**Kick-off: powered arm support for tunnel maintenance crews**

A metro operator is tendering for a battery-powered exoskeleton, worn on the back, that supports the upper arms. Its crews fix cable trays, lamps and sprinkler pipes overhead for whole shifts, and shoulder injuries are its largest cause of sick leave. The order is 300 units a year for four years.

What the tender asks:

- Support of 100 N at each upper arm, both arms at once (20 kg together), held continuously with the arm level.
- Support from 20° behind hanging to 120° forward, at up to 150°/s.
- It follows the arm from straight out sideways to straight ahead.
- Mass of 7 kg with battery.
- Six hours of normal work on one charge. The supply is 36 V nominal, to suit the depots' test equipment. Crews change batteries by hand.
- Tunnel walkways are narrow: the unit on the back may stand at most 150 mm off the wearer's back, and be at most 520 mm wide at the waist.
- Units are shared. Another wearer must be able to adjust one without tools; clothed upper arms measure 310 to 370 mm round.
- If power fails or a control wire breaks, nothing may drive the arms, and the wearer must still be able to move them.
- The operator repairs its own equipment. Its workshop must be able to exchange one arm's drive with hand tools, without opening the drive.
- Dry tunnels and workshops, 5 to 35 °C, with brake dust. No rain.

Price decides 40 % of the award. We aim to bid near €7,000, so a unit may cost us €3,000 to make, with battery and a share of the tooling. Processes and suppliers are open.

---

**Where the load goes**

The 100 N at each arm should reach the hips, with as little as possible on the shoulders. I run it from a cuff through a powered lift joint, a chain of links and a spine to a frame and belt round the waist.

The cuff must slide to suit different arms. I let it stand 185 to 245 mm from the lift axis, in steps of 10. At the far notch the load asks 100 N × 0.245 m = 24.5 N m. The weight of pod and cuff adds an estimated 1.5, so the lift needs 26 N m continuously.

**Following a shoulder without more motors**

The shoulder wanders as the arm goes round. Driving every axis would cost mass and money I don't have. One fixed arm would drag the cuff along the skin. I use three free hinges per side, all upright, so that no weight turns them and they need no motor or brake. The links are 162 and 70 mm long between hinges, and the third hinge carries the lift pod.

Free hinges still bear bending. With the chain straight, the cuff is 162 + 70 + 245 = 477 mm from the root hinge, which gives 48 N m. The root's two needle bearings have their centres 41 mm apart, so each carries about 1.2 kN. At the last hinge two bushes stand 20 mm apart; 26 N m puts 1.3 kN on each, or 22 MPa on 10 × 6 mm. Thrust washers take the vertical load, and broad flat faces end the travel, except forward at the root, where the back pad does.

The inner link is a pair of bought octagonal carbon tubes, 20 mm across, bonded on aluminium spigots. The outer link is one milled 7075 bar, because the lift torque twists it when the arm points ahead.

**26 N m in a flat pod**

A motor stacked on the gear would need 35 mm for the gear case and 28 for itself, before its bearing, encoder and lid. I put it 129 mm along the arm instead, beside the gear, and join the two with a toothed belt. The pod is then 59 mm deep with everything in it.

A strain-wave gear would be compact, but it is dearer and harder to drive backward, and the arm must stay movable without power. A planetary stage alone gives 9.86:1, and would need a motor of at least 2.6 N m. With a 16 to 60 tooth belt stage in front, the total is 37:1. A 50 mm frameless motor rated at 0.78 N m then gives 0.78 × 37 × 0.92 = 26.5 N m. At the driver's 7 A limit it gives about 35. The belt pulls 0.78 / 0.00764 m = 102 N.

The carrier is fixed to the bracket, and the ring gear turns with the pod. Two 40 × 52 × 7 bearings carry the pod. The cuff load acts 86 mm to one side of them, which is 8.6 N m. With centres only 7 mm apart, each bearing sees about 1.2 kN. That keeps the pod thin, but their life must still be worked out.

The lift runs from 25° back to 135° forward, with buffered steel pins 5° beyond each end. The lead crosses the joint as a flat cable, 7 × 0.3 mm, in four loose turns like a clock spring. As the joint turns, it never bends under 31 mm radius.

The cuff cradle is 4 mm aluminium, laser-cut and rolled. At its first windows 36 mm of width remains: 100 N × 62 mm over 36 × 4²/6 = 96 mm³ gives 65 MPa. Strap and pad close over the arm with hook and loop.

**A spine that tips forward**

The frame is worst loaded with both arms ahead: 200 N about 0.36 m in front of the yoke plate, or 72 N m. That is with the root hinges 10° forward, where the front tubes meet the back pad. The back pad and the belt, 403 mm apart in height, take this as a couple of about 180 N. At the upper spine screws, 326 mm above the belt, 58 N m remains. The yoke plate there is 44 mm wide and 10 thick with two M5 holes: (44 − 10) × 10²/6 = 567 mm³, so 103 MPa. I use 7075 for it and for the yoke head; fatigue at the tapped holes, with the arms' own weight added, is still to be calculated.

Below it the spine is a sawn 6061 tube, 40 × 20 × 3, which is cheap and also carries the looms. A 5 mm plate, laser-cut with rolled wings, wraps the waist. Its neck under the spine is 84 mm wide and unbroken.

**Battery and wiring**

Ten 18650 cells in series give 36 V × 3.5 Ah = 126 Wh. They lie in five rows of two inside the waist shell, where their weight goes straight into the belt. Two thumb latches hold the pack.

Six hours leaves 21 W on average. At full torque and speed one arm draws 4.3 A at 30 V, or 129 W, so both together would empty the pack in half an hour. The six hours depend on how often the crews really lift. Holding costs power too: at full load about 129 W − 0.78 N m × 116 rad/s = 39 W for each arm, so both empty the pack in 1.6 hours. If crews hold longer, it needs more cells, and a larger bay and shell to take them: every ten cells add 1.6 hours and 0.5 kg.

Each loom has two supply wires, a CAN pair and an enable wire. The enable wire runs the 12 V supply of the bridge's gate drivers directly. If it breaks, the bridge is dead whatever the processor does. A connector on the rear tube parts each arm's loom from its pod.

The off button is at the back of the waist, where the wearer must reach behind. So a latching stop button is glued on the front of the right shoulder strap, within reach of either hand. It has a break contact in each arm's enable wire. Its lead comes out of the tip of the right wing cap and plugs into the button once the vest is on.

**Processes for 300 a year**

Only five pieces justify moulds over 1,200 units: the two back shells and the battery's case, face and bay, all in PC-ABS. They need draft, even walls and faces on which the steel can shut. Pod covers, wing caps, latches and cell holders are sintered in PA12, with no tooling. Structural pieces are milled or turned from aluminium, and flat ones laser-cut. Gears are hobbed or broached in steel. Bearings, belt, motor, tubes, buckles and encoders are bought.

**Building and repairing it**

Each pod is built on the bench: output bearings and carrier, gears, motor and belt, the wound cable, then the rail with its driver board, the bracket and the cover. On the back unit, waist frame, board, spine and yoke are bolted first. Links, pods and cuffs follow, then shells, belt, vest and battery.

To exchange a drive, the workshop parts the connector, frees the lead from its clips, loosens one set screw and draws the swivel pin.

**Against the brief**

- 100 N at each arm: to be tested. I calculate 26.5 N m against 26 at the far notch, which leaves almost no margin for heat in the pod. Held still, one phase can carry 1.4 times its effective current, so the winding's temperature must be calculated before release; it may take a larger motor.
- Range and speed: met, −25° to 135° against −20° to 120°, and 180°/s (1,110 rpm at the motor) against 150; the motor's 150 W at 0.78 N m mean 1,840.
- Sideways to straight ahead: missed in part. I estimate that the lift axis stays on the shoulder from 30° to 60° forward of sideways. Straight ahead the chain is 25 to 65 mm short, and cuff and harness must give. With the arm sideways the lift axis stays about 230 mm from the centre plane, some 50 mm outside the shoulder, because the pod bars the links from folding back. The chain must be laid out anew to reach further and yet fold shorter, and root hinges and spine recalculated for the 100 N × 0.065 m = 6.5 N m that each arm may add. To be tested on wearers.
- 7 kg: missed. My estimate is about 8 kg: pods and cuffs 3.6, links 0.9, frame and shells 2.2, battery 0.6, harness 0.8. The pods' milled bodies and rails must lose metal; what that leaves of the 1.1 kg too much is a question to the operator.
- Six hours: to be tested. Both arms can hold full load for only 1.6 of them, so the crews' holding time must be measured before the pack is sized. 36 V (10 × 3.6) and battery change by hand (two latches): met.
- Stand-off: met on the back itself, about 130 mm of 150 with the root blocks swung right back. The pods go with the arms and aren't counted; behind a raised arm they can stand further out. I must ask the operator whether they count; if so, the new chain must keep them in. Waist width: met, 465 mm of 520.
- Adjustment without tools: met, by cuff plunger, buckles and belt. Arms of 310 to 370 mm: the strap should close on 280 to 410; to be tested.
- No drive after a fault: met for lost power and for a broken enable wire. After a broken CAN or sensor wire the processors must stop the drive, which is to be tested. The gear can be driven backward, but the effort to move a dead arm is to be tested too.
- Exchange of a drive: met, by one set screw and one pin, with the pod closed.
- Dust and temperature: to be tested. The gear case is closed but for a gap round the output sensor, and the pod cover has a vent, which needs a filter against iron dust.
- €3,000: not costed. The belt and planetary drive, the sawn spine and the small number of moulds serve it. Quotes must settle it before we bid.

One more weak spot remains: the output bearings sit close together, so they go on endurance test first.

**A misfit chain**

The new chain, the lighter pods and a larger pack aren't in the model that follows. The chain and the winding's temperature hold up its release; the weight, the pack and the quotes hold up our bid.

design.py (build123d, millimetres) builds the pieces and their assembly, and ends with product, the parts list, where each made piece names the folder of its shop programs. Its other words: bodies: what moves as one, the first standing still; joins: how the copies of a body hold; joints: a tree, each at 0 in the pose drawn; stops: copies that meet at the end of a range; couples: gears, screws, belts and cables; springs: their two ends; cables: drawn only; order: each copy with the way it comes from, and how far; show: about six seconds of the product at work; stands: false if it is held, hung or bolted down; yearly: how many are made in a year; spec: the ratings, loads, sizes and flows of such a product; drives: what moves each axis; tools: tool points with their payload; tolerances: datums, sizes and fits that matter, by piece. Part 1 of 5:

FILE: design.py
"""Powered arm-support exoskeleton: a back frame with a battery, two folding link chains and two lift pods with cuffs."""
import functools
import math
from collections import defaultdict

from build123d import *


RIGHT, LEFT = 1, -1
POSE = {RIGHT: (0, 6, -3, 107), LEFT: (-2, 34, -6, 36)}
CUFF_SET = -20
ROOT_RANGE, FOLD_RANGE, SWIVEL_RANGE, LIFT_RANGE = (-15, 45), (-25, 95), (-8, 92), (-25, 135)

# ---- Back shells. s runs round the waist from the centre plane ----
WALL, SEAM, SEAM_GAP, WING_END = 2.5, 14, 0.2, 125
# s, rear face x and y, front face x and y
PLAN = [(0, 0, 0, 0, 82), (45, 45, 1, 45, 82), (90, 90, 6, 90, 83), (131, 130, 15, 122, 86), (169, 165, 29, 146, 93),
        (204, 192, 51, 162, 103), (240, 209, 83, 172, 116), (284, 219, 125, 179, 137), (320, 224, 160, 183, 168)]
# z, forward shift of the rear face and of the front face
BOW = [(-30, 6, 0), (60, 1, 0), (130, 0, 0), (200, 3, 0), (260, 10, 0), (320, 22, 2), (366, 39, 6), (420, 61, 14), (480, 86, 24)]
# s, z, chamfer to the rear face, chamfer to the front face
HEM = [(0, 0, 4, 4), (100, 0, 4, 4), (170, 0, 6, 4), (240, 0, 9, 4), (300, 0, 9, 4)]
FLANK = [(300, 111, 9, 5), (240, 112, 9, 5), (204, 114, 9, 5), (169, 118, 9, 5), (131, 123, 9, 6), (98, 131, 9, 7), (79, 142, 9, 8),
         (65, 158, 8, 9), (57, 180, 8, 10), (51, 213, 8, 10), (46, 256, 7, 10), (43, 300, 7, 9), (42, 345, 6, 7), (43, 380, 6, 5),
         (49, 396, 5, 4), (62, 406, 5, 3), (75, 416, 4, 2), (82, 429, 4, 2), (83, 442, 4, 2)]
FORK = [(0, 410, 1, 1), (20, 410, 1, 1), (37, 410.5, 1, 1), (50, 415, 1, 1), (63, 423, 1, 1), (69, 432, 1, 1), (70, 442, 1, 1)]
REAR_DRAFT, FRONT_DRAFT = 10, 3
INSIDE_R, ROOT_R, SHUT_OFF = 1, 0.6, 3  # in all mouldings: corners between walls, roots of ribs and bosses, and the lean where steel shuts on steel
BLISTER_Z = 55.5
BLISTER = [(48, 183, 4), (75, 201, 11), (100, 211, 15), (130, 216, 17)]  # y, centre x, radius
SHELL_SCREWS = [(28, 366, 53), (153, 93, 38), (103, 8, 24.5), (157, 9, 41)]  # x, z, y where the two bosses meet
SCREW_WELL, TALL_WELL, SHELL_BOSS, MOULD_DRAFT = 8.6, 8, 8.4, 0.6  # the wells high on the waist are oblong, and so much taller
INLAY = [(31, 151), (10, 188), (9, 321)]  # x, z
INLAY_DEEP = 1.8
BUTTON_Z, BUTTON_HOLE, BUTTON_BEZEL, BUTTON_SEAT, PANEL = 26, 19, 22, 3.7, 2.8
PORT_Z, PORT_HOLE, PORT_CAP, PORT_SEAT = 61, 14, 17, 1.4
FRONT_Y = PLAN[0][4]
WING_X, WING_H, WING_TIP, WING_WALL, WING_RISE, WING_CORNERS = (177, 220), 111, 178, 2, 15, (32, 18)
ANCHOR_SCREWS, ANCHOR_T = [(192, 14), (203, 8), (203, 17.5)], 3  # x, and the distance from the wing's seam along its top
ANCHOR_BEAM = (25, 9)  # under the anchor, from wall to wall of the wing cap: width from the seam, and depth

# ---- Battery, its bay and latches. y is measured forward from the shell's rear face ----
PACK_Z, PACK_W, PACK_H, PACK_CORNER, PACK_WALL = 103.5, 145, 47, 6, 1.8
PACK_FACE, PACK_JOINT, PACK_END, PACK_DRAFT = 1, 9, 66, 1
HUMP_FOOT, HUMP_TOP, HUMP_RISE, HUMP_BLEND, THUMB_NOTCH = 62, 46, 12, 6, (26, 1.1)
GAUGE, GAUGE_KEY, WINDOW, WINDOW_X = (21, 17), 10, (7, 13), 17
CELL_D, CELL_L, CELL_PITCH, HOLDER_X, HOLDER_T = 18.4, 65, 19.4, 52, 6  # 18650 cells
CELL_ROWS = [(CELL_PITCH * across, 15 + CELL_PITCH * deep) for across, deep in ((0.5, 2), (0.5, 1), (0.5, 0), (-0.5, 0), (-0.5, 1))]
TRAY_AT, TRAY, BMS = (-10.5, 45), (15, 2.5), (46, 14, 4)  # the protection board and its tray lie in the place of a sixth row
PLUG_AT, PLUG, PLUG_SCREW, PLUG_LEAD = (24, -10), (24, 12), 17, 0.8
BAY_GAP, BAY_WALL, BAY_FLOOR, SOCKET_T = 0.7, 2, 66.8, 2.5  # the pack can go 0.8 past its place, so that both latches drop in
POCKET_X, POCKET_WALL, CATCH_BAR, RAMP = 69.9, 1.8, 2, 30  # the latches' blind pockets, the bar that they hold, and its ramp in degrees
RIB_AT, RIB_W, RIB_PLAY, RIB_START = 11, 1.6, 0.2, 11.5  # ribs off the middle centre the pack on its connector, and refuse it upside down
# Two short springs push with 33 N and store 0.04 J: enough to move the pack 1 mm, so that the latches can't drop back. The blades, which drag with
# 5 to 17 N over 8 mm, stop it within 6.5 mm and hold it until it is pulled out by its raised middle
EJECTOR_X, EJECTOR_SEAT = 54, 76.8
PEG_H, PEG_GRIP = 1.5, 0.2  # a spring's closed end coil is pushed on a peg that is so much wider than its bore
EJECTOR_D, EJECTOR_WIRE, EJECTOR_COILS, EJECTOR_FITTED, EJECTOR_FREE = 12, 1.3, 3, EJECTOR_SEAT - PACK_END, 13.2
LATCH_X, LATCH_W, LATCH_WINGS, LATCH_TRAVEL, LATCH_BITE = (73.6, 88), 13, 16, 3.5, 2.2
LATCH_RAIL, LATCH_FLOOR, LATCH_END, LATCH_SEAT = 10.5, 17.5, 94.5, 6.5
SKID_END, SKID_GAP, SKID_TIP = 112, 6.8, 2.4  # two skids lengthen a latch's guide to 36, so that the thumb can't cock it
LATCH_SCREWS = [(x * side, z) for side in (1, -1) for x in (77.5, 86) for z in (11.2, -11.2)]
SPRING_D, SPRING_WIRE, SPRING_FITTED, SPRING_FREE = 4.5, 0.45, 10.5, 14

# ---- Frame ----
CORE_W, CORE_D, CORE_WALL, CORE_Z, CORE_KEYHOLE = 40, 20, 3, (132, 390), 9.5
CORE_SCREW_X, CORE_PORT = 12, (62, 156)  # y and z where the looms enter the core
FRAME_Y, FRAME_T, FRAME_Z, FRAME_BEND, FRAME_X, FRAME_END = 72, 5, (38, 73), 50, 183.5, 170
FRAME_MIDDLE = [(58, 20), (64, FRAME_Z[0]), (64, FRAME_Z[1]), (42, 88), (42, 150), (22, 180)]  # the neck under the core is 84 wide and unbroken
FRAME_NECK_R = 20  # at the neck's foot, round the ejectors' cups
FRAME_WINDOWS = [(0, 50, 30, 42), (38, 42, 13, 28), (-38, 42, 13, 28)]  # x, z, width, height
SPINE_SCREW_Z = (352, 365)  # the shell's screws keep out of the tongue's most loaded row
FOOT_SCREWS = [(x, z) for x in (CORE_SCREW_X, -CORE_SCREW_X) for z in (143, 168)]
NECK_SCREWS = [(x, z) for x in (CORE_SCREW_X, -CORE_SCREW_X) for z in (352, 378)]
WING_SCREWS, HIP_SCREWS = ([(y, WING_H / 2 + z) for z in (-10, 10)] for y in (139, 162))  # y, z
YOKE_T, TONGUE = 10, 44  # 100 MPa at the upper screws, with the rated load at full reach
YOKE = [(TONGUE / 2, 342), (TONGUE / 2, 411.5), (36, 411.5), (49, 416), (62, 424), (68, 433), (68.5, 442), (36, 442), (36, 492)]
YOKE_POCKETS = [[(35, 415), (47, 418.5), (60, 426), (65, 434), (65, 439), (35, 439)], [(17, 420), (17, 455)]]  # an ear's, and half the middle's
HEAD_SCREWS, HEAD_WELL = [(x, z) for x in (14, -14) for z in (463, 477)], 3
TRUSS_Z, TRUSS_HALF, TRUSS_Y = (411, 434), (36, 33), 36
TRUSS_SCREWS = [(x, z) for x in (29.5, -29.5) for z in (415.5, 429.5)]
POST = [(16, 434), (11, 443), (9.5, 453), (11.5, 468), (11.5, 478), (8, 486)]
POST_SCREW_Z, POST_T = 470, 5
MAIN_BOARD, MAIN_HOLES, MAIN_Z, MAIN_STAND, PCB = (110, 46), (100, 36), 44, 10, 1.6
MAIN_PLUGS = {"right loom": (38, -5), "left loom": (-38, -5), "battery": (20, 12), "button": (6, -16), "port": (-27, 16), "stop": (36, -17)}  # x and z on the main board

# ---- Harness. A path lists straights, and bends as (inside radius, angle) ----
HARNESS_HOLES, HARNESS_PLATE, CUSHION = [(x, z) for x in (24, -24) for z in (15, -15)], (64, 46, 3), (92, 90, 8)
HIP_PLATE, HOOK_TAPE = (20, 60), (80, 80, 1.5)
BELT_Z, BELT_W, BELT_T, BELT_SQUEEZE = 52, 100, 5, 1.5
STIFFENER_W, STIFFENER_T, STIFFENER_SIDE = 80, 1, 25
SLEEVE = (4.3, 8, STIFFENER_T + BELT_T - BELT_SQUEEZE)  # the plates squeeze the cloth until they meet these
BELT_FLAT, BELT_SWEEP, BELT_SIDE, BELT_NOSE = 80, (600, 7.5), 89, 55  # the belt is 1250 long, and laps on waists of 800 to 1150
BELT_CORNER = (WING_X[0] - BELT_FLAT / 2 - BELT_SWEEP[0] * math.sin(math.radians(BELT_SWEEP[1]))) / (1 - math.sin(math.radians(BELT_SWEEP[1])))
BELT_LAP = 2 * (WING_X[0] - STIFFENER_T - BELT_T - BELT_NOSE)
PAD_T, PAD_Z, PAD_CORNER, CUSHION_CORNER, PAD_SPACER = 5, 455, 10, 20, 15
PAD = [(60, 386), (100, 408), (110, 442), (98, 542), (50, 548), (32, 518)]
BACK_PLATE, BACK_WINDOWS = (88, 390, 3), [(0, 456, 30, 44), (20, 412, 30, 26), (-20, 412, 30, 26)]  # width, lower edge, thickness; x, z, size
PLATE_Y = FRAME_Y + YOKE_T + PAD_SPACER
PAD_Y = PLATE_Y + BACK_PLATE[2] + HOOK_TAPE[2]
STRAP_AT, STRAP_LEAN, STRAP_W, STRAP_T = (76, 510), 15, 60, 5
STRAP_PATH = [16, (29, 80), 20, (109, 100), 250]
WEB_W, WEB_T, WEB_X, WEB_BEND, WEB_Z, WEB_TAIL, LOCK_AT = 25, 1.5, 156, 3.2, (238, 198), 140, 35
BAR_AT, BAR_W = 20.5, 5  # the anchor's bar, which the webbing loops round
LIFTER_AT, LIFTER_LEAN, LIFTER_L, LIFTER_BAR = (25, 488), 36, 38, 7  # a sewn loop of webbing runs from a slot in the back plate to each buckle
BUCKLE_X, BUCKLE_W, BUCKLE_H, BUCKLE_BAR, BUCKLE_BAR_D = (-22, 26), 32, 7, 17, 3  # it has a bar so far to each side of its middle
EYE_BEND, EYE_CLOSE, PLY_GAP, SEWN_LAP, ADJUSTER_TAIL = 1.6, 45, 0.05, 38, 100  # round a bar the webbing turns so many degrees past half a turn
TAB_BEND, TAB_SEWN = (12, 68), 40  # the tab runs from the buckle's adjuster over the pad's edge to the shoulder strap
CHEST_Z, CHEST_L = 400, 108  # the chest strap
STOP_ALONG, STOP_HOUSING = 110, (44, 34, 16)  # the stop button sits so far down the front of the right shoulder strap
STOP_CLIP, STOP_LEAD = (210, 24), (200, 88)  # its lead's clip, down and across the strap; x and z where the lead leaves the wing's tip

# ---- Link chain. Heights count from the link plane; u runs along the tubes and v across them, forward ----
LINK_Z, ROOT_AT, SWEEP = 474, (24, 50), 30
FOLD_U, FOLD_V, TUBE_OFF = 158, -37, 15
TUBE, TUBE_CORNER, TUBE_WALL, TUBE_U, SPIGOT_L, GLUE = 20, 4.5, 1, (34, 124), 25, 0.1
SOCKET_U = {1: 8, -1: -9}  # floors of the front and the rear ferrule's sockets
FERRULE_BORE, FERRULE_FLOOR, FERRULE_SCREW = 15.5, 4, 4
BLOCK_X, BLOCK_REAR, BLOCK_Z, BLOCK_KNEE, BLOCK_BOSS = (-8, 24), -60.5, (-30, 26), -8.5, 12
ROOT_GAP, ROOT_WEB, ROOT_LIP, RELIEF = (-18.5, 10.5), 11, 7, 3.2
LID, LID_T, LID_SCREWS = (26, 42), 2, [(x, y) for x in (7.5, -7.5) for y in (16, -16)]
PIN_D, PIN_L, PIN_GROOVE, PIN_HEAD, PIN_BORE, EYE_R = 10, (50, 26), 9, (13.6, 1.2), 6, 10.5
WASHER, WASHER_SUNK, BOND = (10.2, 18, 1), 0.55, 0.05  # the thrust washers are bonded in recesses of the eyes, with that glue line
WASHER_PROUD = WASHER[2] + BOND - WASHER_SUNK
END_PLAY, FORK_LEAD = 0.2, 1  # the play at each washer covers 0.1 on the jaw and 0.1 on the recess; the tips of the jaws have a lead-in
NEEDLE, BUSH = (14, 10), (12, 6)  # HK1010 and a steel-backed bush: outside, length
KNUCKLE_PLATE, LUG_R = -20, 11
OUTER_L, OUTER_H, OUTER_T, LINK_CHAMFER = 70, 26, 21, 1
HEEL, OUTER_POCKET = (6, 15), (12, 52)  # the heel's flat lies so far off the fold's pin
OUTER_FLANGE = 5  # over and under the link's pocket; they take the lift's torque as a twist when the arm points ahead
SWIVEL_OFF, SWIVEL_EYE, SWIVEL_R, SWIVEL_WEB, EAR = 23, 12.6, 10, 10.25, (2.5, 8)  # the ear's flat lies so far off the pin
LOOM, CONNECTOR = 4, (12, 54)
GROMMET = (4.4, 13, 16)  # bore, hole, flange; it is slit, and the hole passes the loom's plug
CLIP, CLIP_U, CONNECTOR_U, CLIP_X = (12, 10, 1), (48, 117), 82, 36  # length, width and foot; places on the rear tube and under the outer link

# ---- Pod. X runs from the lift axis to the motor, Z outward from the face next to the arm ----
POD_R, CAP_R, CENTRES, POD_STRAIGHT, POD_WALL = 41, 31, 129, 60, 2.5
BODY_Z, COVER_SKIRT, COVER_Z, COVER_R, COVER_WALL, CAP_LID_Z = 35, 38, 55, 27, 2, 59
COVER_BOLT_R, COVER_SEAT, COVER_HOLE = 35.5, 37.5, (3.1, 5.2)  # ISO 273 coarse for M2.5, as the cover is printed, and the well over it
SIDE_SCREWS = [(x, y * side) for x, y in ((38, COVER_BOLT_R), (76, COVER_BOLT_R), (104, 31.5)) for side in (1, -1)]
HOOD, PANEL_RECESS, SIDE_PORT, LID_CHAMFER = (46, 26), (22, 82, 22), (46, 68), 0.8
HOOD_BEVEL, HOOD_SEAM = 2, 0.4
NOSE_X, NOSE_SLOPE = 20, 3  # the cover's face falls from a crease to its round end
RAIL_T, RAIL_W, RAIL_X, RAIL_RIBS = 5, 44, (16, 235), (166, 231)
# Everything from here to the cuff is inside the pod
MAIN_BEARING, BEARING_Z, ABUTMENT = (40, 52, 7), 2.5, (43, 50)  # 6808-2RS, and the shoulders of its two rings
CLAMP_RING, CLAMP_BOLT_R = (49, 63, 2), 28
MODULE, SUN, PLANET, RING, BACKLASH = 0.5, 14, 55, 124, 0.04
SHIFT = {SUN: 0.4, PLANET: -0.4, RING: -0.4}
RING_ADDENDUM, RING_BACKLASH = 0.8, 0.08  # the ring's teeth stop short of the planets' root fillets, and leave room for the play of its pilot
GEAR_Z, GEAR_W, CASE_D, RING_BOLT_R = 23.5, 7, 77, 35.3
CARRIER_Z, CARRIER_D, FLANGE_PCD, PILOT_D, DOWEL = 23, 46, 28, 18, 4
CHEEK_Z, CHEEK_T, CHEEK_BORE, PILLAR_R, PILLAR_D = 31, 2, 20.4, 19.2, 7.2  # the carrier's second cheek stands on three pillars
SUN_BEARING, MOTOR_BEARING, WAVE_SPRING = (6, 13, 5), (8, 16, 5), (12, 15.8, 0.7)  # 686 and 688
BELT_PITCH, BELT_WIDE, BELT_BACK, BELT_LINE, PULLEYS, PULLEY_Z = 3, 9, 1.26, 0.38, (16, 60), (35.5, 46.5)  # 3GT
GROOVE_DEEP, GROOVE_R, GROOVE_MOUTH, TOOTH_TIP = 1.14, 0.87, 2.3, 0.25
IDLER, IDLER_BEARING, IDLER_THROW = (84, 14.5), (12, 21, 5), 2.5  # two 6801 on the belt's back; their eccentric sets its path
IDLER_SHIM, IDLER_HEAD, SHELF_AT = (18, 1), (14.5, 13, 2.5), (72, 6, 27)  # head: diameter, flats, height
KEY, KEY_Z, KEY_SUNK, HUB_KEYWAY, AXIAL_ROOM = (2, 12), 43.5, 1.2, 1, 0.25  # DIN 6885 A 2 x 2 x 12
PULLEY_TOP, PULLEY_HUB, PULLEY_SCREW_Z = 50.5, 20, 48.3
STATOR, STATOR_Z, WINDING, ROTOR, MOTOR_FLOOR = (31, 50, 22), 10, 3, (16, 30, 22), 6.5
MOTOR_BEARING_Z, MOTOR_BOSS, SHAFT_END = (4, 47), (21, 1.5), 53
FLANGE_D, FLANGE_Z, CHANNEL, CHANNEL_Z = 80, (-5, -0.5), (30, 38.4), 14
FLANGE_POCKET, PLANET_HOLES = (29, 16.4, 2.5), (9, 4)  # lightening: radius, width, depth
STOP_PIN, STOP_MARGIN, BUFFER, STOP_TONGUE = (6, 10), 5, (8, 4.5), (32.6, 12)  # the rail's tongue: the radius of its tip, and half its angle
# The flat cable is a clock spring: 880 long, it lies in four loose turns between the spool and the channel's wall, over the spool's floor.
# It never bends under R31, 105 thicknesses; a full lift strains its copper by 0.04 %; and it has 35 degrees to spare at each stop
RIBBON, RIBBON_Z, RIBBON_TURNS = (7, 0.3), 10, 4
SPOOL_R, SPOOL_Z = (30.3, 31.3, 38.1), (5.4, 6.3, 13.6)  # bore, drum and rim; underside, floor and top
SPOOL_FOOT, FOOT_Z, FOOT_CORNER, SPOOL_STEM = (12, 9), -10, 3.2, (16, 32.1)  # the stem's width, and its radius, which the tongue passes
SPOOL_LEG, SPOOL_LEG_D, PRINT_PLAY, POTTING_WALL = (0, 33.8), 6, 0.2, 1
SPLICE, SPLICE_R = (7, 4, 2), 34.5  # the flat cable and the round wires are welded on a terminal strip at each end
RIBBON_WAY, WAY_KEY, WAY_Z = (27, 28.5, 6.2), (34.5, 9), 15  # the way out of the channel: x, y and width; x and diameter of the anchor's key
DRIVER, DRIVER_HOLES, DRIVER_MIDDLE, DRIVER_POCKET = (54, 60), (46, 50), (-4, 0), (43, 107)
DRIVER_X, HEAT_BAR, PAD_GAP = 75, 18, 0.8  # the board's origin lies over the heat bar; the 1 mm thermal pad is squeezed 20 %
DRIVER_PLUGS = {"loom": (-15, 0), "motor": (17.5, 0), "motor encoder": (4, 21.5), "output sensor": (-9, 21.5), "winding": (-26.5, -13)}  # x and y on the driver board
MATED_HIGH = 17.6  # the upright Micro-Fit 3.0 socket with its plug; the wires have 12 more under the belt
SUN_WAY, MOTOR_WAY, GEAR_ROOM, SUN_BOSS, CAP_ROOM = 11, 13.5, 32.5, 9.5, (23.2, 21.5)
POD_ROOM = [(42, 100, 31), (42, 72, 38.3), (80, 99, 35.5)]  # from X, to X, half width
SENSOR_SCREW_X, ENCODER_SCREW, RING_MAGNET_Z = 35, 13.5, 19
# Cuff
GUIDE_X, GUIDE_W, GUIDE_T, CATCH_X, STOP_X, CATCH_TRAVEL = (58, 148), 49, 14, 128, 140, 4
CATCH_BARREL, CATCH_KNOB = 12.5, (12, 7.5)  # the knob stands clear of the pod's side
GUIDE_SCREWS, GUIDE_WELL = [(x, y) for x in (72, 135) for y in (20, -20)], (6.5, 5.5)  # DIN 974 for M3, and its depth
SLIDER_X, SLIDER_W, SLIDER_T, SLIDE_PLAY, CUFF_RANGE, CUFF_STEP, NOTCH = (62, 218), 32, 8, 0.1, (-20, 40), 10, (3.1, 4)
# The cradle bears 6.2 N m at 100 N and 11.7 at the drive's peak: 65 and 122 MPa where its first windows leave 36 of its width
CUFF_X, CUFF_W, CUFF_R, CUFF_WALL, CUFF_ARC, CUFF_LEG = 205, 70, 58, 4, 150, 32
CRADLE_W, LEG_W, CRADLE_RIM, CRADLE_CORNER, CUFF_SCREW = 56, 48, 4, 4, (28, 20)  # four screws, so far apart along the arm and across it
CRADLE_WINDOWS, WINDOW_ARC = [(7, 28), (43, 18), (79, 10), (115, 6)], 30  # the angle at which a pair of windows starts, and the spine between them
WEDGE, WEDGE_ANGLE = (40, 6.5), 8  # turns the arm's axis away from the swivel: at the lift axis it lies 102 from the pod, and the swivel ends at 34
CUFF_PAD_T, CUFF_STRAP_T, CUFF_STRAP_W, CUFF_LAP = 5, 2, 66, 110  # the strap laps so many degrees of the cradle, and closes on arms of 280 to 410
CUFF_RISE, CUFF_SHOULDERS = 5, (43, 23)  # pad and strap are drawn snug over the arm
CUFF_PAD_PATH = [(CUFF_SHOULDERS[0] - CUFF_PAD_T, 90), 2 * CUFF_R - sum(CUFF_SHOULDERS), (CUFF_SHOULDERS[1] - CUFF_PAD_T, 90),
                 CUFF_SHOULDERS[0] + CUFF_RISE - CUFF_SHOULDERS[1], (CUFF_R - CUFF_PAD_T, 180)]
CUFF_STRAP_PATH = [(CUFF_R + CUFF_WALL, 180 - CUFF_ARC + CUFF_LAP), CUFF_RISE, (CUFF_SHOULDERS[0], 90), 2 * CUFF_R + CUFF_WALL - sum(CUFF_SHOULDERS)]

PITCH = {2: 0.4, 2.5: 0.45, 3: 0.5, 4: 0.7, 5: 0.8, 6: 1}
CLEARANCE = {2: 2.2, 2.5: 2.7, 3: 3.4, 4: 4.5, 5: 5.5}
CLINCH = {4: (5.4, 7.9), 5: (6.4, 8.7)}  # shank, body
STANDOFF_D, INSERT_D, LEAD_IN = 4.2, 4, 0.4
# Fits, on the diameter: running pins, pilots, glued seats, wrapped bushes as sold, k5 journals, N7 seats, the middle of H7, and P9 for the key
RUNNING, PILOT_PLAY, GLUE_PLAY, BUSH_OVERSIZE, JOURNAL_GRIP, SEAT_GRIP, SLIDE_FIT, KEY_GRIP = 0.04, 0.08, 0.04, 0.04, 0.006, 0.01, 0.01, 0.02
MAIN_SEAT = MAIN_BEARING[1] - SEAT_GRIP
SUN_SEAT, MOTOR_SEAT = SUN_BEARING[1] + SLIDE_FIT, MOTOR_BEARING[1] + SLIDE_FIT  # the small bearings are tight on their shafts only
NEEDLE_SEAT = NEEDLE[0] - 0.025  # R6, for a drawn cup in light alloy
DOWEL_SEAT, STOP_SEAT = DOWEL - 0.02, STOP_PIN[0] - 0.03  # reamed under size for m6 pins
DOWEL_SLIP = DOWEL + 0.02  # the bracket slides over the dowels that are tight in the hub
CASE_PILOT_R, STATOR_R = (CASE_D - PILOT_PLAY) / 2, (STATOR[1] - GLUE_PLAY) / 2


# ======== Features that many pieces share ========
def polar(r, angle, about=(0, 0)):
    return about[0] + r * math.cos(math.radians(angle)), about[1] + r * math.sin(math.radians(angle))


def mirrored(half):
    """A whole outline from its right half."""
    return [*half, *[(-x, y) for x, y in half[::-1]]]


def level(z, up=1):
    """The plane at z that looks up or down; x and y are the piece's own when it looks up."""
    return Plane((0, 0, z), x_dir=(1, 0, 0), z_dir=(0, 0, up))


def upright(y):
    """The plane at y with x and z as its axes; it looks toward -y."""
    return Plane.XZ.offset(-y)


def forward(y):
    """The plane at y that looks at the wearer; its axes are -x and z."""
    return Plane((0, y, 0), x_dir=(-1, 0, 0), z_dir=(0, 1, 0))


def turned(profile):
    """The solid of revolution of (radius, z) corners."""
    return Solid.revolve(Face(Wire.make_polygon([(r, 0, z) for r, z in profile])), 360, Axis.Z)


def sink(plane, spots, profile, flip=False):
    """Holes of (diameter, depth) steps into the face on plane. flip: the spots are the piece's x and y, and the face looks down."""
    tool = turned([(0, 0), *[(d / 2, -depth) for d, depth in profile], *([(0, -profile[-1][1])] if profile[-1][0] else [])])
    add([plane.location * Pos(x, -y if flip else y) * tool for x, y in spots], mode=Mode.SUBTRACT)


def point(d):
    """Height of a 140 degree drill point."""
    return d / 2 / math.tan(math.radians(70))


def plain(d, depth):
    return [(d, 0), (d, depth)]


def blind(d, depth):
    return [*plain(d, depth), (0, depth + point(d))]


def seat(d, depth, then=None):
    """A bore with a lead-in; then is the (diameter, depth) of what goes on from its floor."""
    return [(d + 2 * LEAD_IN, 0), (d, LEAD_IN), (d, depth), *([(then[0], depth), then] if then else [])]


def bore_through(plane, spots, d, depth):
    """A bore with a lead-in at both ends."""
    sink(plane, spots, [*seat(d, depth - LEAD_IN), (d + 2 * LEAD_IN, depth)])


def tapped(d, depth):
    core, end = d - PITCH[d], depth + 2.5 * PITCH[d]
    return [*plain(d, depth), (core, depth), (core, end), (0, end + point(core))]


def reamed(d, depth):
    """A blind hole whose drill goes on past the reamer."""
    drill = round(d - 0.2, 1)
    return [*plain(d, depth), (drill, depth), (drill, depth + 0.6), (0, depth + 0.6 + point(drill))]


def counterbored(d, well, well_deep, depth):
    return [*plain(well, well_deep), (CLEARANCE[d], well_deep), (CLEARANCE[d], depth)]


def countersunk(d, depth):
    """For ISO 10642 heads, which are 2.24 d across."""
    return [(2.24 * d, 0), (CLEARANCE[d], (2.24 * d - CLEARANCE[d]) / 2), (CLEARANCE[d], depth)]


def rounded_polygon(corners, radius):
    with BuildSketch(mode=Mode.PRIVATE) as outline:
        Polygon(*corners, align=None)
        fillet(outline.vertices(), radius)
    face = outline.sketch.face()
    return face if face.normal_at().Z > 0 else -face


def wrapped(*circles):
    """The outline of a band round circles (x, y, radius), listed anticlockwise; a radius of 0 is a corner, and a negative one lies outside."""
    normals = []
    for (x0, y0, r0), (x1, y1, r1) in zip(circles, circles[1:] + circles[:1]):
        normals.append(math.degrees(math.atan2(y1 - y0, x1 - x0) - math.acos((r0 - r1) / math.hypot(x1 - x0, y1 - y0))))
    edges = []
    for k, (x, y, r) in enumerate(circles):
        turn, after = (normals[k] - normals[k - 1]) % (360 if r >= 0 else -360), circles[(k + 1) % len(circles)]
        if r:
            edges.append(Edge.make_three_point_arc(*[polar(r, normals[k - 1] + turn * f, (x, y)) for f in (0, 0.5, 1)]))
        edges.append(Edge.make_line(polar(r, normals[k], (x, y)), polar(after[2], normals[k], after[:2])))
    return Face(Wire(edges))


def cut_corners(w, h, corner):
    return mirrored([(w / 2 - corner, -h / 2), (w / 2, corner - h / 2), (w / 2, h / 2 - corner), (w / 2 - corner, h / 2)])


def grid(w, h, about=(0, 0)):
    return [(about[0] + x * w / 2, about[1] + y * h / 2) for x in (1, -1) for y in (1, -1)]


def sharp_edges(shape, hollow=True):
    """The edges where two faces meet in an inside corner, or else in an outside one."""
    normals = defaultdict(list)
    for face in shape.faces():
        for edge in face.edges():
            normals[edge].append(face.normal_at(edge @ 0.5))
    turn = lambda edge, first, second: first.cross(second).dot(edge % 0.5) * (-1 if hollow else 1)
    return ShapeList(edge for edge, pair in normals.items() if len(pair) == 2 and turn(edge, *pair) > 0.3)


# ======== Back shells ========
def smooth(rows):
    """A smooth function of u through rows (u, a, b), giving Vector(a, b)."""
    path = Edge.make_spline([Vector(*row[1:]) for row in rows], parameters=[row[0] for row in rows]).geom_adaptor()
    return lambda u: Vector(path.Value(u))


def both_sides(rows, odd=(0,)):
    """Rows that start on the centre plane, with their mirror image before them; the columns in odd change sign."""
    return [tuple(-v if k in odd else v for k, v in enumerate(row)) for row in rows[:0:-1]] + list(rows)


rear_plan = smooth(both_sides([row[:3] for row in PLAN], (0, 1)))
front_plan = smooth(both_sides([(row[0], *row[3:]) for row in PLAN], (0, 1)))
bow = smooth(BOW)


def on_skin(s, z, depth=0.0, front=False):
    """The point that lies depth under the rear or the front face."""
    plan, across = front_plan if front else rear_plan, (front_plan(s) - rear_plan(s)).normalized()
    square = abs((plan(s + 0.5) - plan(s - 0.5)).normalized().cross(across).Z)
    return plan(s) + across * (depth / square * (-1 if front else 1)) + Vector(0, bow(z).Y if front else bow(z).X, z)


@functools.cache
def ahead(depth, front=False):
    """All that lies forward of the surface at that depth under the rear or the front face."""
    sections = []
    for z in range(BOW[0][0], BOW[-1][0] + 1, 30):
        points = [on_skin(s, z, depth, front) for s in range(-PLAN[-1][0], PLAN[-1][0] + 1, 16)]
        closing = Wire.make_polygon([points[-1], (points[-1].X, 300, z), (points[0].X, 300, z), points[0]], close=False)
        sections.append(Wire([Edge.make_spline(points, parameters=list(range(len(points)))), *closing.edges()]))
    return Solid.make_loft(sections)


def stations(rows, count):
    """Even steps along an edge of the outline: s, z, the inward normal and the two chamfers."""
    runs = [0]
    for a, b in zip(rows, rows[1:]):
        runs.append(runs[-1] + math.dist(a[:2], b[:2]))
    place = smooth([(u, *row[:2]) for u, row in zip(runs, rows)])
    chamfers = smooth([(u, row[2] + u, row[3]) for u, row in zip(runs, rows)])
    steps = [runs[-1] * k / count for k in range(count + 1)]
    return [(place(u), Vector(0, 0, 1).cross(place(u + 0.5) - place(u - 0.5)).normalized(), chamfers(u).X - u, chamfers(u).Y) for u in steps]


@functools.cache
def outline_edges():
    left_flank = [(-s, *rest) for s, *rest in FLANK[::-1]]
    return stations(both_sides(HEM), 30), stations(FLANK, 54), stations(both_sides(FORK)[::-1], 20), stations(left_flank, 54)


def rim(rule, wall, front=False, flat_at=None):
    """One closed line round the shell. rule(station) gives its depth and how far it stands inside the outline."""
    runs = []
    for edge in outline_edges():
        points = []
        for station in edge:
            depth, inset = rule(*station)
            at = station[0] + station[1] * inset
            tip = max(0, station[0].Y - FORK[-2][1] + 10) / 20  # the fork's tips close with a wall too
            points.append(on_skin(at.X, at.Y - tip * (wall + 0.03 * abs(depth - SEAM) * (not front) + front), depth, front))
        runs.append(points if flat_at is None else [Vector(p.X, flat_at, p.Z) for p in points])
    splines = [Edge.make_spline(points, parameters=list(range(len(points)))) for points in runs]
    return Wire([e for k, spline in enumerate(splines) for e in (spline, Edge.make_line(runs[k][-1], runs[(k + 1) % 4][0]))])


def rimmed(rules, wall):
    """A solid along y with ruled sides through the rims of these (rule, front) pairs."""
    (first, first_side), (last, last_side) = rules[0], rules[-1]
    wires = [rim(first, wall, first_side, -40), *[rim(rule, wall, side) for rule, side in rules], rim(last, wall, last_side, 260)]
    return Solid.make_loft(wires, ruled=True)


def chamfered(size, inset, wall):
    """(depth, inset) where a chamfer leaves the side wall, and where it has passed the face."""
    depth = size + 0.4 * wall
    past = min(wall, depth) - 1
    return (depth, inset + wall), (past, inset + wall + depth - past)


def blister(wall):
    return Solid.make_loft([Wire.make_circle(r - wall, Plane((x, y, BLISTER_Z), z_dir=(0, 1, 0))) for y, x, r in BLISTER])


@functools.cache
def rear_body(wall=0.0):
    """The outer shell's form, or with a wall the room in it; both run on past the seam."""
    lean = math.tan(math.radians(REAR_DRAFT))
    rules = [(lambda at, n, c, f: chamfered(c, (SEAM - c) * lean, wall)[1], False),
             (lambda at, n, c, f: chamfered(c, (SEAM - c) * lean, wall)[0], False),
             (lambda at, n, c, f: (SEAM + 3, wall - 3 * lean), False)]
    side = blister(wall)
    return (rimmed(rules, wall) & ahead(wall * 1.05)).fuse(side, side.mirror(Plane.YZ))


@functools.cache
def front_body(wall=0.0):
    """The inner shell's form, or with a wall the room in it; both run on past the seam."""
    lean = math.tan(math.radians(FRONT_DRAFT))
    deep = lambda at: (on_skin(at.X, at.Y, 0, True) - on_skin(at.X, at.Y, SEAM)).length
    size = lambda f: f if f < 1.5 else max(f, 1.2 * wall)  # inside, the flanks' chamfer stays wide enough to be rounded
    rules = [(lambda at, n, c, f: (SEAM - 3, wall - 3 * lean), False),
             (lambda at, n, c, f: chamfered(size(f), (deep(at) - f) * lean, wall)[0], True),
             (lambda at, n, c, f: chamfered(size(f), (deep(at) - f) * lean, wall)[1], True)]
    return rimmed(rules, wall) - ahead(wall * 1.02, True)


def past_wings(by=0.0):
    return Solid.make_box(600, 200, 600, Plane((-300, WING_END + by, -50)))


def shell_room(front):
    """The room in the inner or the outer shell, rounded along hem, flanks and fork."""
    room = ((front_body if front else rear_body)(WALL) - past_wings(3)).solid()
    creases = [edge for edge in sharp_edges(room, hollow=False) if edge.length > 150 and ahead(SEAM).is_inside(edge @ 0.5) == front]
    return room.fillet(2 * INSIDE_R if front else INSIDE_R, creases)


def along_y(x, z, profile):
    """A round feature of (diameter, y) steps at x, z."""
    return Pos(x, 0, z) * Rot(-90, 0, 0) * turned([(0, profile[0][1]), *[(d / 2, y) for d, y in profile], (0, profile[-1][1])])


def flared(d, y0, y1):
    """(diameter, y) steps of a boss or core pin that is d across at y0 and grows toward y1."""
    return [(d, y0), (d + 2 * abs(y1 - y0) * math.tan(math.radians(MOULD_DRAFT)), y1)]


def shell_screws():
    return [(side * x, z, y) for x, z, y in SHELL_SCREWS for side in (1, -1)]


def inlay_prism(grow):
    with BuildPart(mode=Mode.PRIVATE) as prism:
        with BuildSketch(upright(-5)) as outline:
            Polygon(*mirrored(INLAY), align=None)
            corners = outline.vertices().group_by(Axis.Y)
            fillet(corners[2], INLAY[2][0] - 0.5)
            fillet(corners[1], 30)
            fillet(corners[0], 3)
            if grow:
                offset(amount=grow)
        extrude(amount=-45)
    return prism.part


def well_form(x, z, d, y0, y1):
    """A screw's well or its boss, d wide at y0 and growing rearward to y1."""
    if z != SHELL_SCREWS[1][1]:
        return along_y(x, z, flared(d, y0, y1))
    with BuildPart(mode=Mode.PRIVATE) as form:
        with BuildSketch(upright(y0)):
            with Locations((x, z)):
                SlotCenterToCenter(TALL_WELL, d, rotation=90)
        extrude(amount=y0 - y1, taper=-MOULD_DRAFT)
    return form.part


def screw_wells(grow=0.0):
    """The wells in the outer shell that its screws sit in."""
    return [well_form(x, z, SCREW_WELL + 2 * grow, y - WALL + grow, y - 25) for x, z, y in shell_screws()]


def fork_notch(y, wide, run):
    """A notch in the bottom of the fork, from y to the seam."""
    with BuildPart(mode=Mode.PRIVATE) as notch:
        with BuildSketch(upright(y)):
            with Locations((0, FORK[0][1] - 2.5)):
                Rectangle(wide, 11)
        extrude(amount=run, taper=-3)
    return notch.part


def loom_notch():
    return fork_notch(60, 18, -20)


def yoke_notch():
    return fork_notch(FRAME_Y + YOKE_T + 0.5, 2 * YOKE[0][0] + 1, 20)


@functools.cache
def make_outer_shell():
    with BuildPart() as bosses:
        add([well_form(x, z, SCREW_WELL + 4, y, y - 22) for x, z, y in shell_screws()])
        for z, bezel, y in ((BUTTON_Z, BUTTON_BEZEL, BUTTON_SEAT), (PORT_Z, PORT_CAP, PORT_SEAT)):
            add(along_y(0, z, flared(bezel + 5, y + PANEL, 0)))
        with BuildSketch(upright(LATCH_RAIL)):  # rails that keep the latches in their channels
            with Locations([(x, PACK_Z + z) for x, z in LATCH_SCREWS]):
                Circle(3)
            with Locations(grid(LATCH_X[0] + LATCH_END - 2, LATCH_W + 2.6, (0, PACK_Z))):
                Rectangle(LATCH_END - LATCH_X[0] - 3, 2)
        extrude(amount=7, taper=-MOULD_DRAFT)
        add(rear_body(WALL / 2), mode=Mode.INTERSECT)
    with BuildPart() as shell:
        add(rear_body() - past_wings() - ahead(SEAM - SEAM_GAP) - shell_room(front=False))
        add(bosses.part)
        add((inlay_prism(WALL) & ahead(WALL / 2)) - ahead(WALL + INLAY_DEEP))  # keeps the wall even behind the inlay
        at_a_root = lambda at: at.Z < FORK[0][1] and abs(at.X) < (170 if at.Z > 20 else 130)  # the outermost wells are tied into the hem
        fillet(sharp_edges(shell.part).filter_by(lambda e: at_a_root(e.center())), ROOT_R)
        along_blisters = shell.edges().filter_by(lambda e: e.length > 100 and abs(e.center().X) > 170 and abs(e.center().Z - BLISTER_Z) < 5)
        fillet(along_blisters.sort_by(lambda e: abs(e.center().X))[-2:], WALL / 2)  # their feet on the outside
        add(screw_wells(), mode=Mode.SUBTRACT)
        for x, z, y in shell_screws():
            sink(upright(y - WALL - 1), [(x, z)], plain(CLEARANCE[3], WALL + 2))
        add(inlay_prism(0.15) - ahead(INLAY_DEEP), mode=Mode.SUBTRACT)
        with BuildSketch(upright(-2)):
            with Locations((0, PACK_Z)):
                Polygon(*cut_corners(PACK_W + 2 * BAY_GAP, PACK_H + 2 * BAY_GAP, PACK_CORNER + 0.4), align=None)
                Rectangle(2 * (LATCH_X[1] + LATCH_TRAVEL), LATCH_W + 0.4)
        extrude(amount=-LATCH_FLOOR - 2, mode=Mode.SUBTRACT)
        sink(upright(0), [(x, PACK_Z + z) for x, z in LATCH_SCREWS], [*plain(4.6, LATCH_SEAT), (2.4, LATCH_SEAT), (2.4, LATCH_RAIL + 1)])
        for z, bezel, hole, y in ((BUTTON_Z, BUTTON_BEZEL, BUTTON_HOLE, BUTTON_SEAT), (PORT_Z, PORT_CAP, PORT_HOLE, PORT_SEAT)):
            sink(upright(0), [(0, z)], [*plain(bezel + 0.6, y), (hole + 0.2, y), (hole + 0.2, y + PANEL + 1)])
        add(loom_notch(), mode=Mode.SUBTRACT)
    return shell.part


def down_to_hem(x, z, d, y0):
    """A boss or its core near the lower edge: round above z and running on down through the wall."""
    with BuildPart(mode=Mode.PRIVATE) as rib:
        with BuildSketch(upright(y0)):
            with Locations((x, z - 10)):
                SlotCenterToCenter(20, d, rotation=90)
        extrude(amount=y0 - WING_END + 10, taper=-MOULD_DRAFT)
    return rib.part


def boss_cores(grow=0.0):
    """What hollows the inner shell's bosses from the wearer's side."""
    d, floor = SHELL_BOSS - 4 + 2 * grow, 9 - grow
    cores = [down_to_hem(x, z, d, y + floor) if z < 20 else along_y(x, z, flared(d, y + floor, WING_END - 10)) for x, z, y in shell_screws()]
    return cores + [along_y(0, z, flared(SCREW_WELL + 2 * grow, FRAME_Y + YOKE_T + WALL - grow, 100)) for z in SPINE_SCREW_Z]


@functools.cache
def make_inner_shell():
    with BuildPart() as bosses:
        for x, z, y in shell_screws():
            if z < 20:
                under_boss = Solid.make_box(400, 200, 20, Plane((-200, 0, z - 20 - SHELL_BOSS / 2)))
                behind_seam = down_to_hem(x, z - 2, SHELL_BOSS + 4, y - 1) - ahead(SEAM + 0.5)
                add(down_to_hem(x, z, SHELL_BOSS, y) - (behind_seam & under_boss))
            else:
                add(along_y(x, z, flared(SHELL_BOSS, y, WING_END - 15)))
        with BuildSketch(upright(FRAME_Y + YOKE_T)):  # one boss for both screws of the spine
            with Locations((0, sum(SPINE_SCREW_Z) / 2)):
                SlotCenterToCenter(SPINE_SCREW_Z[1] - SPINE_SCREW_Z[0], SCREW_WELL + 4, rotation=90)
        extrude(amount=-13, taper=-MOULD_DRAFT)
        add([along_y(x, BELT_Z + z, flared(9, FRAME_Y + FRAME_T, 90)) for x, z in HARNESS_HOLES])
        add(front_body(WALL / 2), mode=Mode.INTERSECT)
    with BuildPart() as shell:
        add(((front_body() - past_wings()) & ahead(SEAM)) - shell_room(front=True))
        add(bosses.part)
        under_hem_boss = lambda at: any(z < 20 and abs(at.X - x) < 2 and at.Z < z for x, z, y in shell_screws())
        fillet(sharp_edges(shell.part).filter_by(lambda e: e.center().Z < FORK[0][1] and not under_hem_boss(e.center())), ROOT_R)
        add(boss_cores(), mode=Mode.SUBTRACT)
        for x, z, y in shell_screws():
            sink(upright(y), [(x, z)], plain(INSERT_D, 6.5))
        sink(upright(FRAME_Y), [*[(0, z) for z in SPINE_SCREW_Z], *[(x, BELT_Z + z) for x, z in HARNESS_HOLES]], plain(CLEARANCE[4], YOKE_T + WALL + 1))
        add(yoke_notch(), mode=Mode.SUBTRACT)
    return shell.part


@functools.cache
def make_spine_inlay():
    with BuildPart() as inlay:
        add(inlay_prism(0))
        add(ahead(0.0), mode=Mode.INTERSECT)
        add(ahead(INLAY_DEEP - 0.05), mode=Mode.SUBTRACT)
    return inlay.part


WING_TOP = Plane((0, WING_END, WING_H), x_dir=(1, 0, 0), z_dir=(0, *polar(1, 90 + WING_RISE)))


def wing_face(side, off=0.0):
    """A wing's face toward the wearer, or the plane so far in front of it; its axes are -side * y and z."""
    return Plane((side * (WING_X[0] - off), 0, 0), x_dir=(0, -side, 0), z_dir=(-side, 0, 0))


def wing_form(wall):
    """The rounded end of a wing, which rises toward its tip; it starts inside the shells."""
    (low, high), rise, start = WING_CORNERS, math.radians(WING_RISE), WING_END - 20
    under_top = lambda y, by: WING_H + (y - WING_END) * math.tan(rise) - by / math.cos(rise)
    side = lambda x, inset: Plane.YZ.offset(x) * wrapped((start, inset, 0), (WING_TIP - low, low, low - inset),
                                                         (WING_TIP - high, under_top(WING_TIP - high, high), high - inset), (start, under_top(start, inset), 0))
    outer, inner = FLANK[0][2:]
    with BuildPart(mode=Mode.PRIVATE) as form:
        loft([side(WING_X[0] + wall, inner + 0.4 * wall), side(WING_X[0] + inner + 0.4 * wall, wall),
              side(WING_X[1] - outer - 0.4 * wall, wall), side(WING_X[1] - wall, outer + 0.4 * wall)], ruled=True)
        with Locations((BLISTER[-1][1] - 0.5, WING_END, BLISTER_Z)):
            Sphere(BLISTER[-1][2] - wall, rotation=(0, 0, 180))
    return form.part


@functools.cache
def wing_cap():
    pad = FRAME_X - WING_X[0]
    with BuildPart() as cap:
        with BuildSketch(WING_TOP):  # takes the anchor's inserts
            with Locations((sum(WING_X) / 2, 0)):
                Rectangle(WING_X[1] - WING_X[0], 2 * ANCHOR_BEAM[0])
        beam = extrude(amount=-ANCHOR_BEAM[1], mode=Mode.PRIVATE)
        add(wing_form(0) - (wing_form(WING_WALL) - beam))
        add(past_wings(SEAM_GAP), mode=Mode.INTERSECT)
        with BuildSketch(Plane.YZ.offset(WING_X[0] + 1)):
            with Locations(WING_SCREWS + HIP_SCREWS):
                Circle(6)
        extrude(amount=pad - 1)
        sink(Plane.YZ.offset(FRAME_X), HIP_SCREWS, plain(CLEARANCE[4], pad))
        sink(wing_face(RIGHT), [(-y, z) for y, z in WING_SCREWS], countersunk(4, pad))
        sink(WING_TOP, ANCHOR_SCREWS, plain(INSERT_D, 7))
    return cap.part


@functools.cache
def make_wing_cap():
    """Its tip has a hole for the stop button's lead, in a wall as thick as the grommet needs."""
    x, z = STOP_LEAD
    with BuildPart() as cap:
        add(wing_cap())
        add(along_y(x, z, [(GROMMET[2] + 2, WING_TIP - CORE_WALL), (GROMMET[2] + 2, WING_TIP - 1)]))
        sink(forward(WING_TIP), [(-x, z)], plain(GROMMET[1], CORE_WALL))
    return cap.part


@functools.cache
def make_wing_cap_left():
    return mirror(wing_cap(), about=Plane.YZ)


# ======== Frame ========
@functools.cache
def make_spine_core():
    """Rectangular tube along z. Its screws bear on the front wall; the key passes through the rear one."""
    with BuildPart() as core:
        with BuildSketch(level(CORE_Z[0])):
            with Locations((0, FRAME_Y - CORE_D / 2)):
                Rectangle(CORE_W, CORE_D)
                Rectangle(CORE_W - 2 * CORE_WALL, CORE_D - 2 * CORE_WALL, mode=Mode.SUBTRACT)
        extrude(amount=CORE_Z[1] - CORE_Z[0])
        sink(upright(FRAME_Y - CORE_D), FOOT_SCREWS + NECK_SCREWS, counterbored(5, CORE_KEYHOLE, CORE_D / 2, CORE_D))
        sink(Plane.YZ.offset(CORE_W / 2), [CORE_PORT], plain(GROMMET[1], CORE_W))
    return core.part


def waist_outline(end):
    """The waist frame's plate with its windows, and its band running out to x = end."""
    low, high = FRAME_Z
    with BuildSketch(mode=Mode.PRIVATE) as plate:
        Polygon(*mirrored([*FRAME_MIDDLE[:2], (end, low), (end, high), *FRAME_MIDDLE[2:]]), align=None)
        at_neck = lambda v: math.dist((abs(v.X), v.Y), FRAME_MIDDLE[3]) < 0.01
        fillet(plate.vertices().filter_by(lambda v: not at_neck(v)), 5)
        fillet(plate.vertices().filter_by(at_neck), FRAME_NECK_R)
        for x, z, w, h in FRAME_WINDOWS:
            with Locations((x, z)):
                RectangleRounded(w, h, 6, mode=Mode.SUBTRACT)
        with Locations([(side * x, (low + high) / 2) for x in (72, 96, 120) for side in (1, -1)]):
            Circle(9, mode=Mode.SUBTRACT)
    return plate.sketch.face()


def waist_holes():
    """(x, z, diameter) of the drilled holes in the waist frame's flat middle."""
    return ([(x, z, CLINCH[5][0]) for x, z in FOOT_SCREWS] + [(x, BELT_Z + z, CLINCH[4][0]) for x, z in HARNESS_HOLES]
            + [(x, z, STANDOFF_D) for x, z in grid(*MAIN_HOLES, (0, MAIN_Z))])

@functools.cache
def make_waist_frame():
    inner, corner = FRAME_Y + FRAME_T, FRAME_X - FRAME_BEND
    with BuildPart() as frame:
        with BuildSketch(upright(inner)):
            add(waist_outline(corner + 20))
            Rectangle(2 * corner, 2 * CORE_Z[1], mode=Mode.INTERSECT)
        extrude(amount=FRAME_T)
        with BuildPart() as wing:
            with BuildSketch(Plane.YZ.offset(corner)):
                with Locations((inner - FRAME_T / 2, sum(FRAME_Z) / 2)):
                    Rectangle(FRAME_T, FRAME_Z[1] - FRAME_Z[0])
            revolve(axis=Axis((corner, inner + FRAME_BEND, 0), (0, 0, 1)), revolution_arc=90)
            extrude(wing.faces().sort_by(Axis.Y)[-1], amount=FRAME_END - inner - FRAME_BEND)
            fillet(wing.edges().filter_by(Axis.X).group_by(Axis.Y)[-1], 5)
            sink(Plane.YZ.offset(FRAME_X + FRAME_T), WING_SCREWS + HIP_SCREWS, plain(CLINCH[4][0], FRAME_T))
            mirror(about=Plane.YZ)
        for x, z, d in waist_holes():
            sink(upright(FRAME_Y), [(x, z)], plain(d, FRAME_T))
    return frame.part


@functools.cache
def make_yoke_plate():
    """The black plate that fills the fork; its tongue runs down the core."""
    face = upright(FRAME_Y)
    with BuildPart() as plate:
        with BuildSketch(face):
            add(rounded_polygon(mirrored(YOKE), 3.2))
        extrude(amount=-YOKE_T)
        sink(face, NECK_SCREWS, plain(5, YOKE_T))  # M5
        sink(face, [*[(0, z) for z in SPINE_SCREW_Z], *[(x, PAD_Z + z) for x, z in HARNESS_HOLES]], plain(4, YOKE_T))  # M4
        sink(face, TRUSS_SCREWS, plain(3, YOKE_T))  # M3
        sink(forward(FRAME_Y + YOKE_T), HEAD_SCREWS, counterbored(5, 9.5, HEAD_WELL, YOKE_T))
        with BuildSketch(upright(FRAME_Y + YOKE_T)):  # lightening
            ear, middle = YOKE_POCKETS
            add([rounded_polygon([(side * x, z) for x, z in ear], 3.2) for side in (1, -1)])
            add(rounded_polygon(mirrored(middle), 6.2))
        extrude(amount=YOKE_T - 2, mode=Mode.SUBTRACT)
    return plate.part


def swung(spot, angle, about=(0, 0)):
    """A point of a link after the link has turned by angle about a hinge."""
    turned_spot = Vector(*spot).rotate(Axis.Z, angle)
    return about[0] + turned_spot.X, about[1] + turned_spot.Y


HEAD_Z = (LINK_Z + ROOT_GAP[0] + WASHER_PROUD + END_PLAY, LINK_Z + ROOT_GAP[1] - WASHER_PROUD - END_PLAY)
# The root block's two webs come to lie flat on these faces of the yoke head at the ends of its swing
BACK_STOP = [swung((x, -ROOT_WEB), ROOT_RANGE[0], ROOT_AT) for x in (BLOCK_X[0] - 1, -1.5)]
FRONT_STOP = [swung((ROOT_WEB, y), ROOT_RANGE[1], ROOT_AT) for y in (0, ROOT_LIP + 3)]
HEAD_REAR = BACK_STOP[0][1]


def eye_screw_plane(side):
    """The face of the yoke head where a pin's set screw goes in."""
    out = Vector(side * math.cos(math.radians(ROOT_RANGE[1])), math.sin(math.radians(ROOT_RANGE[1])))
    return Plane(Vector(side * ROOT_AT[0], ROOT_AT[1], sum(HEAD_Z) / 2) + out * ROOT_WEB, x_dir=(0, 0, 1), z_dir=out)


def eye_bore(plane, spots, high):
    """A pin's bore through an eye, with a recess for a thrust washer at each end."""
    nest, deep, mouth = WASHER[1] + 0.1, WASHER_SUNK, PIN_D + 2 * LEAD_IN
    half = [(nest, 0), (nest, deep), (mouth, deep), (PIN_D, deep + LEAD_IN)]
    sink(plane, spots, [*half, *[(d, high - depth) for d, depth in half[::-1]]])


@functools.cache
def make_yoke_head():
    """The eyes of both root hinges."""
    high, neck = HEAD_Z[1] - HEAD_Z[0], FRONT_STOP[1]
    eye = wrapped((*BACK_STOP[1], 0), (*ROOT_AT, EYE_R), (*FRONT_STOP[0], 0))
    with BuildPart() as head:
        with BuildSketch(level(HEAD_Z[0])) as plan:
            Polygon(*mirrored([*BACK_STOP, *FRONT_STOP, (neck[0], FRAME_Y)]), align=None)
            fillet(plan.vertices().filter_by(lambda v: min(abs(v.Y - HEAD_REAR), abs(v.Y - neck[1])) < 0.01), 4.2)
            add([eye, eye.mirror(Plane.YZ)])
            with Locations((0, 58.5)):  # lightening
                RectangleRounded(17, 19, 4.2, mode=Mode.SUBTRACT)
        extrude(amount=high)
        eye_bore(level(HEAD_Z[1]), [ROOT_AT, (-ROOT_AT[0], ROOT_AT[1])], high)
        sink(forward(FRAME_Y), HEAD_SCREWS, tapped(5, 10))
        sink(upright(HEAD_REAR), [(0, POST_SCREW_Z)], plain(4, 12))  # M4
        for side in (1, -1):
            sink(eye_screw_plane(side), [(0, 0)], plain(4, ROOT_WEB))  # M4
    return head.part


@functools.cache
def make_truss_block():
    """Stiffens the yoke plate and bridges the looms."""
    deep, (low, high) = FRAME_Y - TRUSS_Y, TRUSS_Z
    with BuildPart() as block:
        with BuildSketch(upright(TRUSS_Y)):
            add(rounded_polygon(mirrored([(TRUSS_HALF[0], low), (TRUSS_HALF[1] + 1, high)]), 1.5))
        extrude(amount=-deep)
        with BuildSketch(upright(TRUSS_Y)):
            add(rounded_polygon([(0, low + 2), (10.5, high - 3), (-10.5, high - 3)], 1.6))
            for side in (1, -1):
                add(rounded_polygon([(side * 4, low + 3), (side * 25, low + 3), (side * 14.5, high - 2)], 1.6))
        extrude(amount=-8, mode=Mode.SUBTRACT)
        with BuildSketch(level(low)):
            with Locations((0, FRAME_Y + 10)):
                Rectangle(49, 2 * deep - 2)
        extrude(amount=high - low, mode=Mode.SUBTRACT)
        sink(upright(TRUSS_Y), TRUSS_SCREWS, counterbored(3, 6, 4, deep))
    return block.part


@functools.cache
def make_yoke_post():
    """The waisted cover between the root blocks; its foot stands on the truss block."""
    with BuildPart() as post:
        with BuildSketch(upright(HEAD_REAR)):
            with BuildLine():
                Spline(*POST[:4])
                Polyline(*POST[3:], (0, POST[-1][1]))
                Line((0, POST[0][1]), POST[0])
                mirror(about=Plane.YZ)
            make_face()
        extrude(amount=POST_T)
        sink(upright(HEAD_REAR - POST_T), [(0, POST_SCREW_Z)], counterbored(4, 11, 3, POST_T))
    return post.part


def circuit_board(size, holes, screw, middle=(0, 0)):
    with BuildPart() as board:
        with BuildSketch():
            with Locations(middle):
                RectangleRounded(*size, 3)
            with Locations(grid(*holes, middle)):
                Circle((screw + 0.2) / 2, mode=Mode.SUBTRACT)
        extrude(amount=PCB)
    return board.part


@functools.cache
def make_main_board():
    return circuit_board(MAIN_BOARD, MAIN_HOLES, 3)


@functools.cache
def make_driver_board():
    return circuit_board(DRIVER, DRIVER_HOLES, 2.5, DRIVER_MIDDLE)


# ======== Battery: X and Y lie in its face, and Z points out of the shell, so that z = -y ========
def pack_block(grow, y0, y1):
    """The pack's outline, grown by grow at y0 and tapering toward y1."""
    with BuildPart(mode=Mode.PRIVATE) as block:
        with BuildSketch(level(-y0)):
            Polygon(*cut_corners(PACK_W + 2 * grow, PACK_H + 2 * grow, PACK_CORNER + 0.6 * grow), align=None)
        extrude(amount=abs(y1 - y0), dir=(0, 0, math.copysign(1, y0 - y1)), taper=PACK_DRAFT)
    return block.part


def tub(form, radius):
    """The form with all its edges rounded but those of its top."""
    return form.fillet(radius, form.edges() - form.faces().sort_by(Axis.Z)[-1].edges())


def at_pack_ends(x, across, y0, y1, lean, spread, corner=0):
    """A block at each end of the pack, from x outward. From y0 to y1 its inner face moves inward by the angle lean, and its sides apart by spread."""
    shift, wider = (abs(y1 - y0) * math.tan(math.radians(angle)) for angle in (lean, spread))
    section = lambda y, inner, by: Wire.make_polygon([(u, v, -y) for u, v in ((inner, across[0] - by), (PACK_W, across[0] - by),
                                                                              (PACK_W, across[1] + by), (inner, across[1] + by))])
    end = Solid.make_loft([section(y0, x, 0), section(y1, x - shift, wider)], ruled=True)
    if corner:  # the inner face's two long edges
        end = end.fillet(corner, [edge for edge in end.edges() if edge.center().X < PACK_W - 1 and abs((edge % 0.5).Z) > 0.5])
    return [end, end.mirror(Plane.YZ)]


POCKET_W = (-LATCH_W / 2 - 0.3, LATCH_W / 2 + 0.3)
END_PAD_X = POCKET_X - POCKET_WALL + (LATCH_FLOOR - PACK_JOINT) * math.tan(math.radians(PACK_DRAFT))
END_PAD_W = (POCKET_W[0] - 2.5, RIB_AT + RIB_W / 2 + 2.2)


def end_pads(wall=0.0):
    """Where the case's end walls step inward behind pocket, channel and groove; with a wall, less so much."""
    return at_pack_ends(END_PAD_X + wall, (END_PAD_W[0] + wall, END_PAD_W[1] - wall), PACK_JOINT, PACK_END, PACK_DRAFT, MOULD_DRAFT)


def latch_pockets():
    return at_pack_ends(POCKET_X, POCKET_W, LATCH_FLOOR, PACK_JOINT, PACK_DRAFT, SHUT_OFF, ROOT_R)


def guide_ribs(play=0.0):
    """The bay's ribs, or with their play the grooves in the case, which start further up."""
    half, start = RIB_W / 2 + play, RIB_START - 5 * play
    return at_pack_ends(POCKET_X + RIB_PLAY - play, (RIB_AT - half, RIB_AT + half), start, BAY_FLOOR + 1, PACK_DRAFT, MOULD_DRAFT, ROOT_R + play)


@functools.cache
def make_battery_case():
    """Closed all round. At each end a latch runs up a channel and over the catch bar's ramp into a blind pocket."""
    foot = LATCH_FLOOR + CATCH_BAR + (PACK_W / 2 - POCKET_X) / math.tan(math.radians(RAMP))
    with BuildPart() as case:
        add(pack_block(0, PACK_JOINT, PACK_END))
        fillet(case.faces().sort_by(Axis.Z)[0].edges(), INSIDE_R + PACK_WALL)
        add(tub((pack_block(-PACK_WALL, PACK_JOINT, PACK_END - PACK_WALL) - end_pads()).solid(), INSIDE_R), mode=Mode.SUBTRACT)
        add(latch_pockets(), mode=Mode.SUBTRACT)
        add(at_pack_ends(PACK_W / 2, POCKET_W, LATCH_FLOOR + CATCH_BAR, foot, RAMP, 0), mode=Mode.SUBTRACT)
        add(at_pack_ends(POCKET_X, POCKET_W, foot, PACK_END + 1, PACK_DRAFT, MOULD_DRAFT, ROOT_R), mode=Mode.SUBTRACT)
        add(guide_ribs(RIB_PLAY), mode=Mode.SUBTRACT)
        with BuildSketch(level(-PACK_END)):
            with Locations(PLUG_AT):
                Rectangle(PLUG[0] + 0.1, PLUG[1] + 0.1)
        extrude(amount=PACK_WALL, mode=Mode.SUBTRACT)
    return case.part
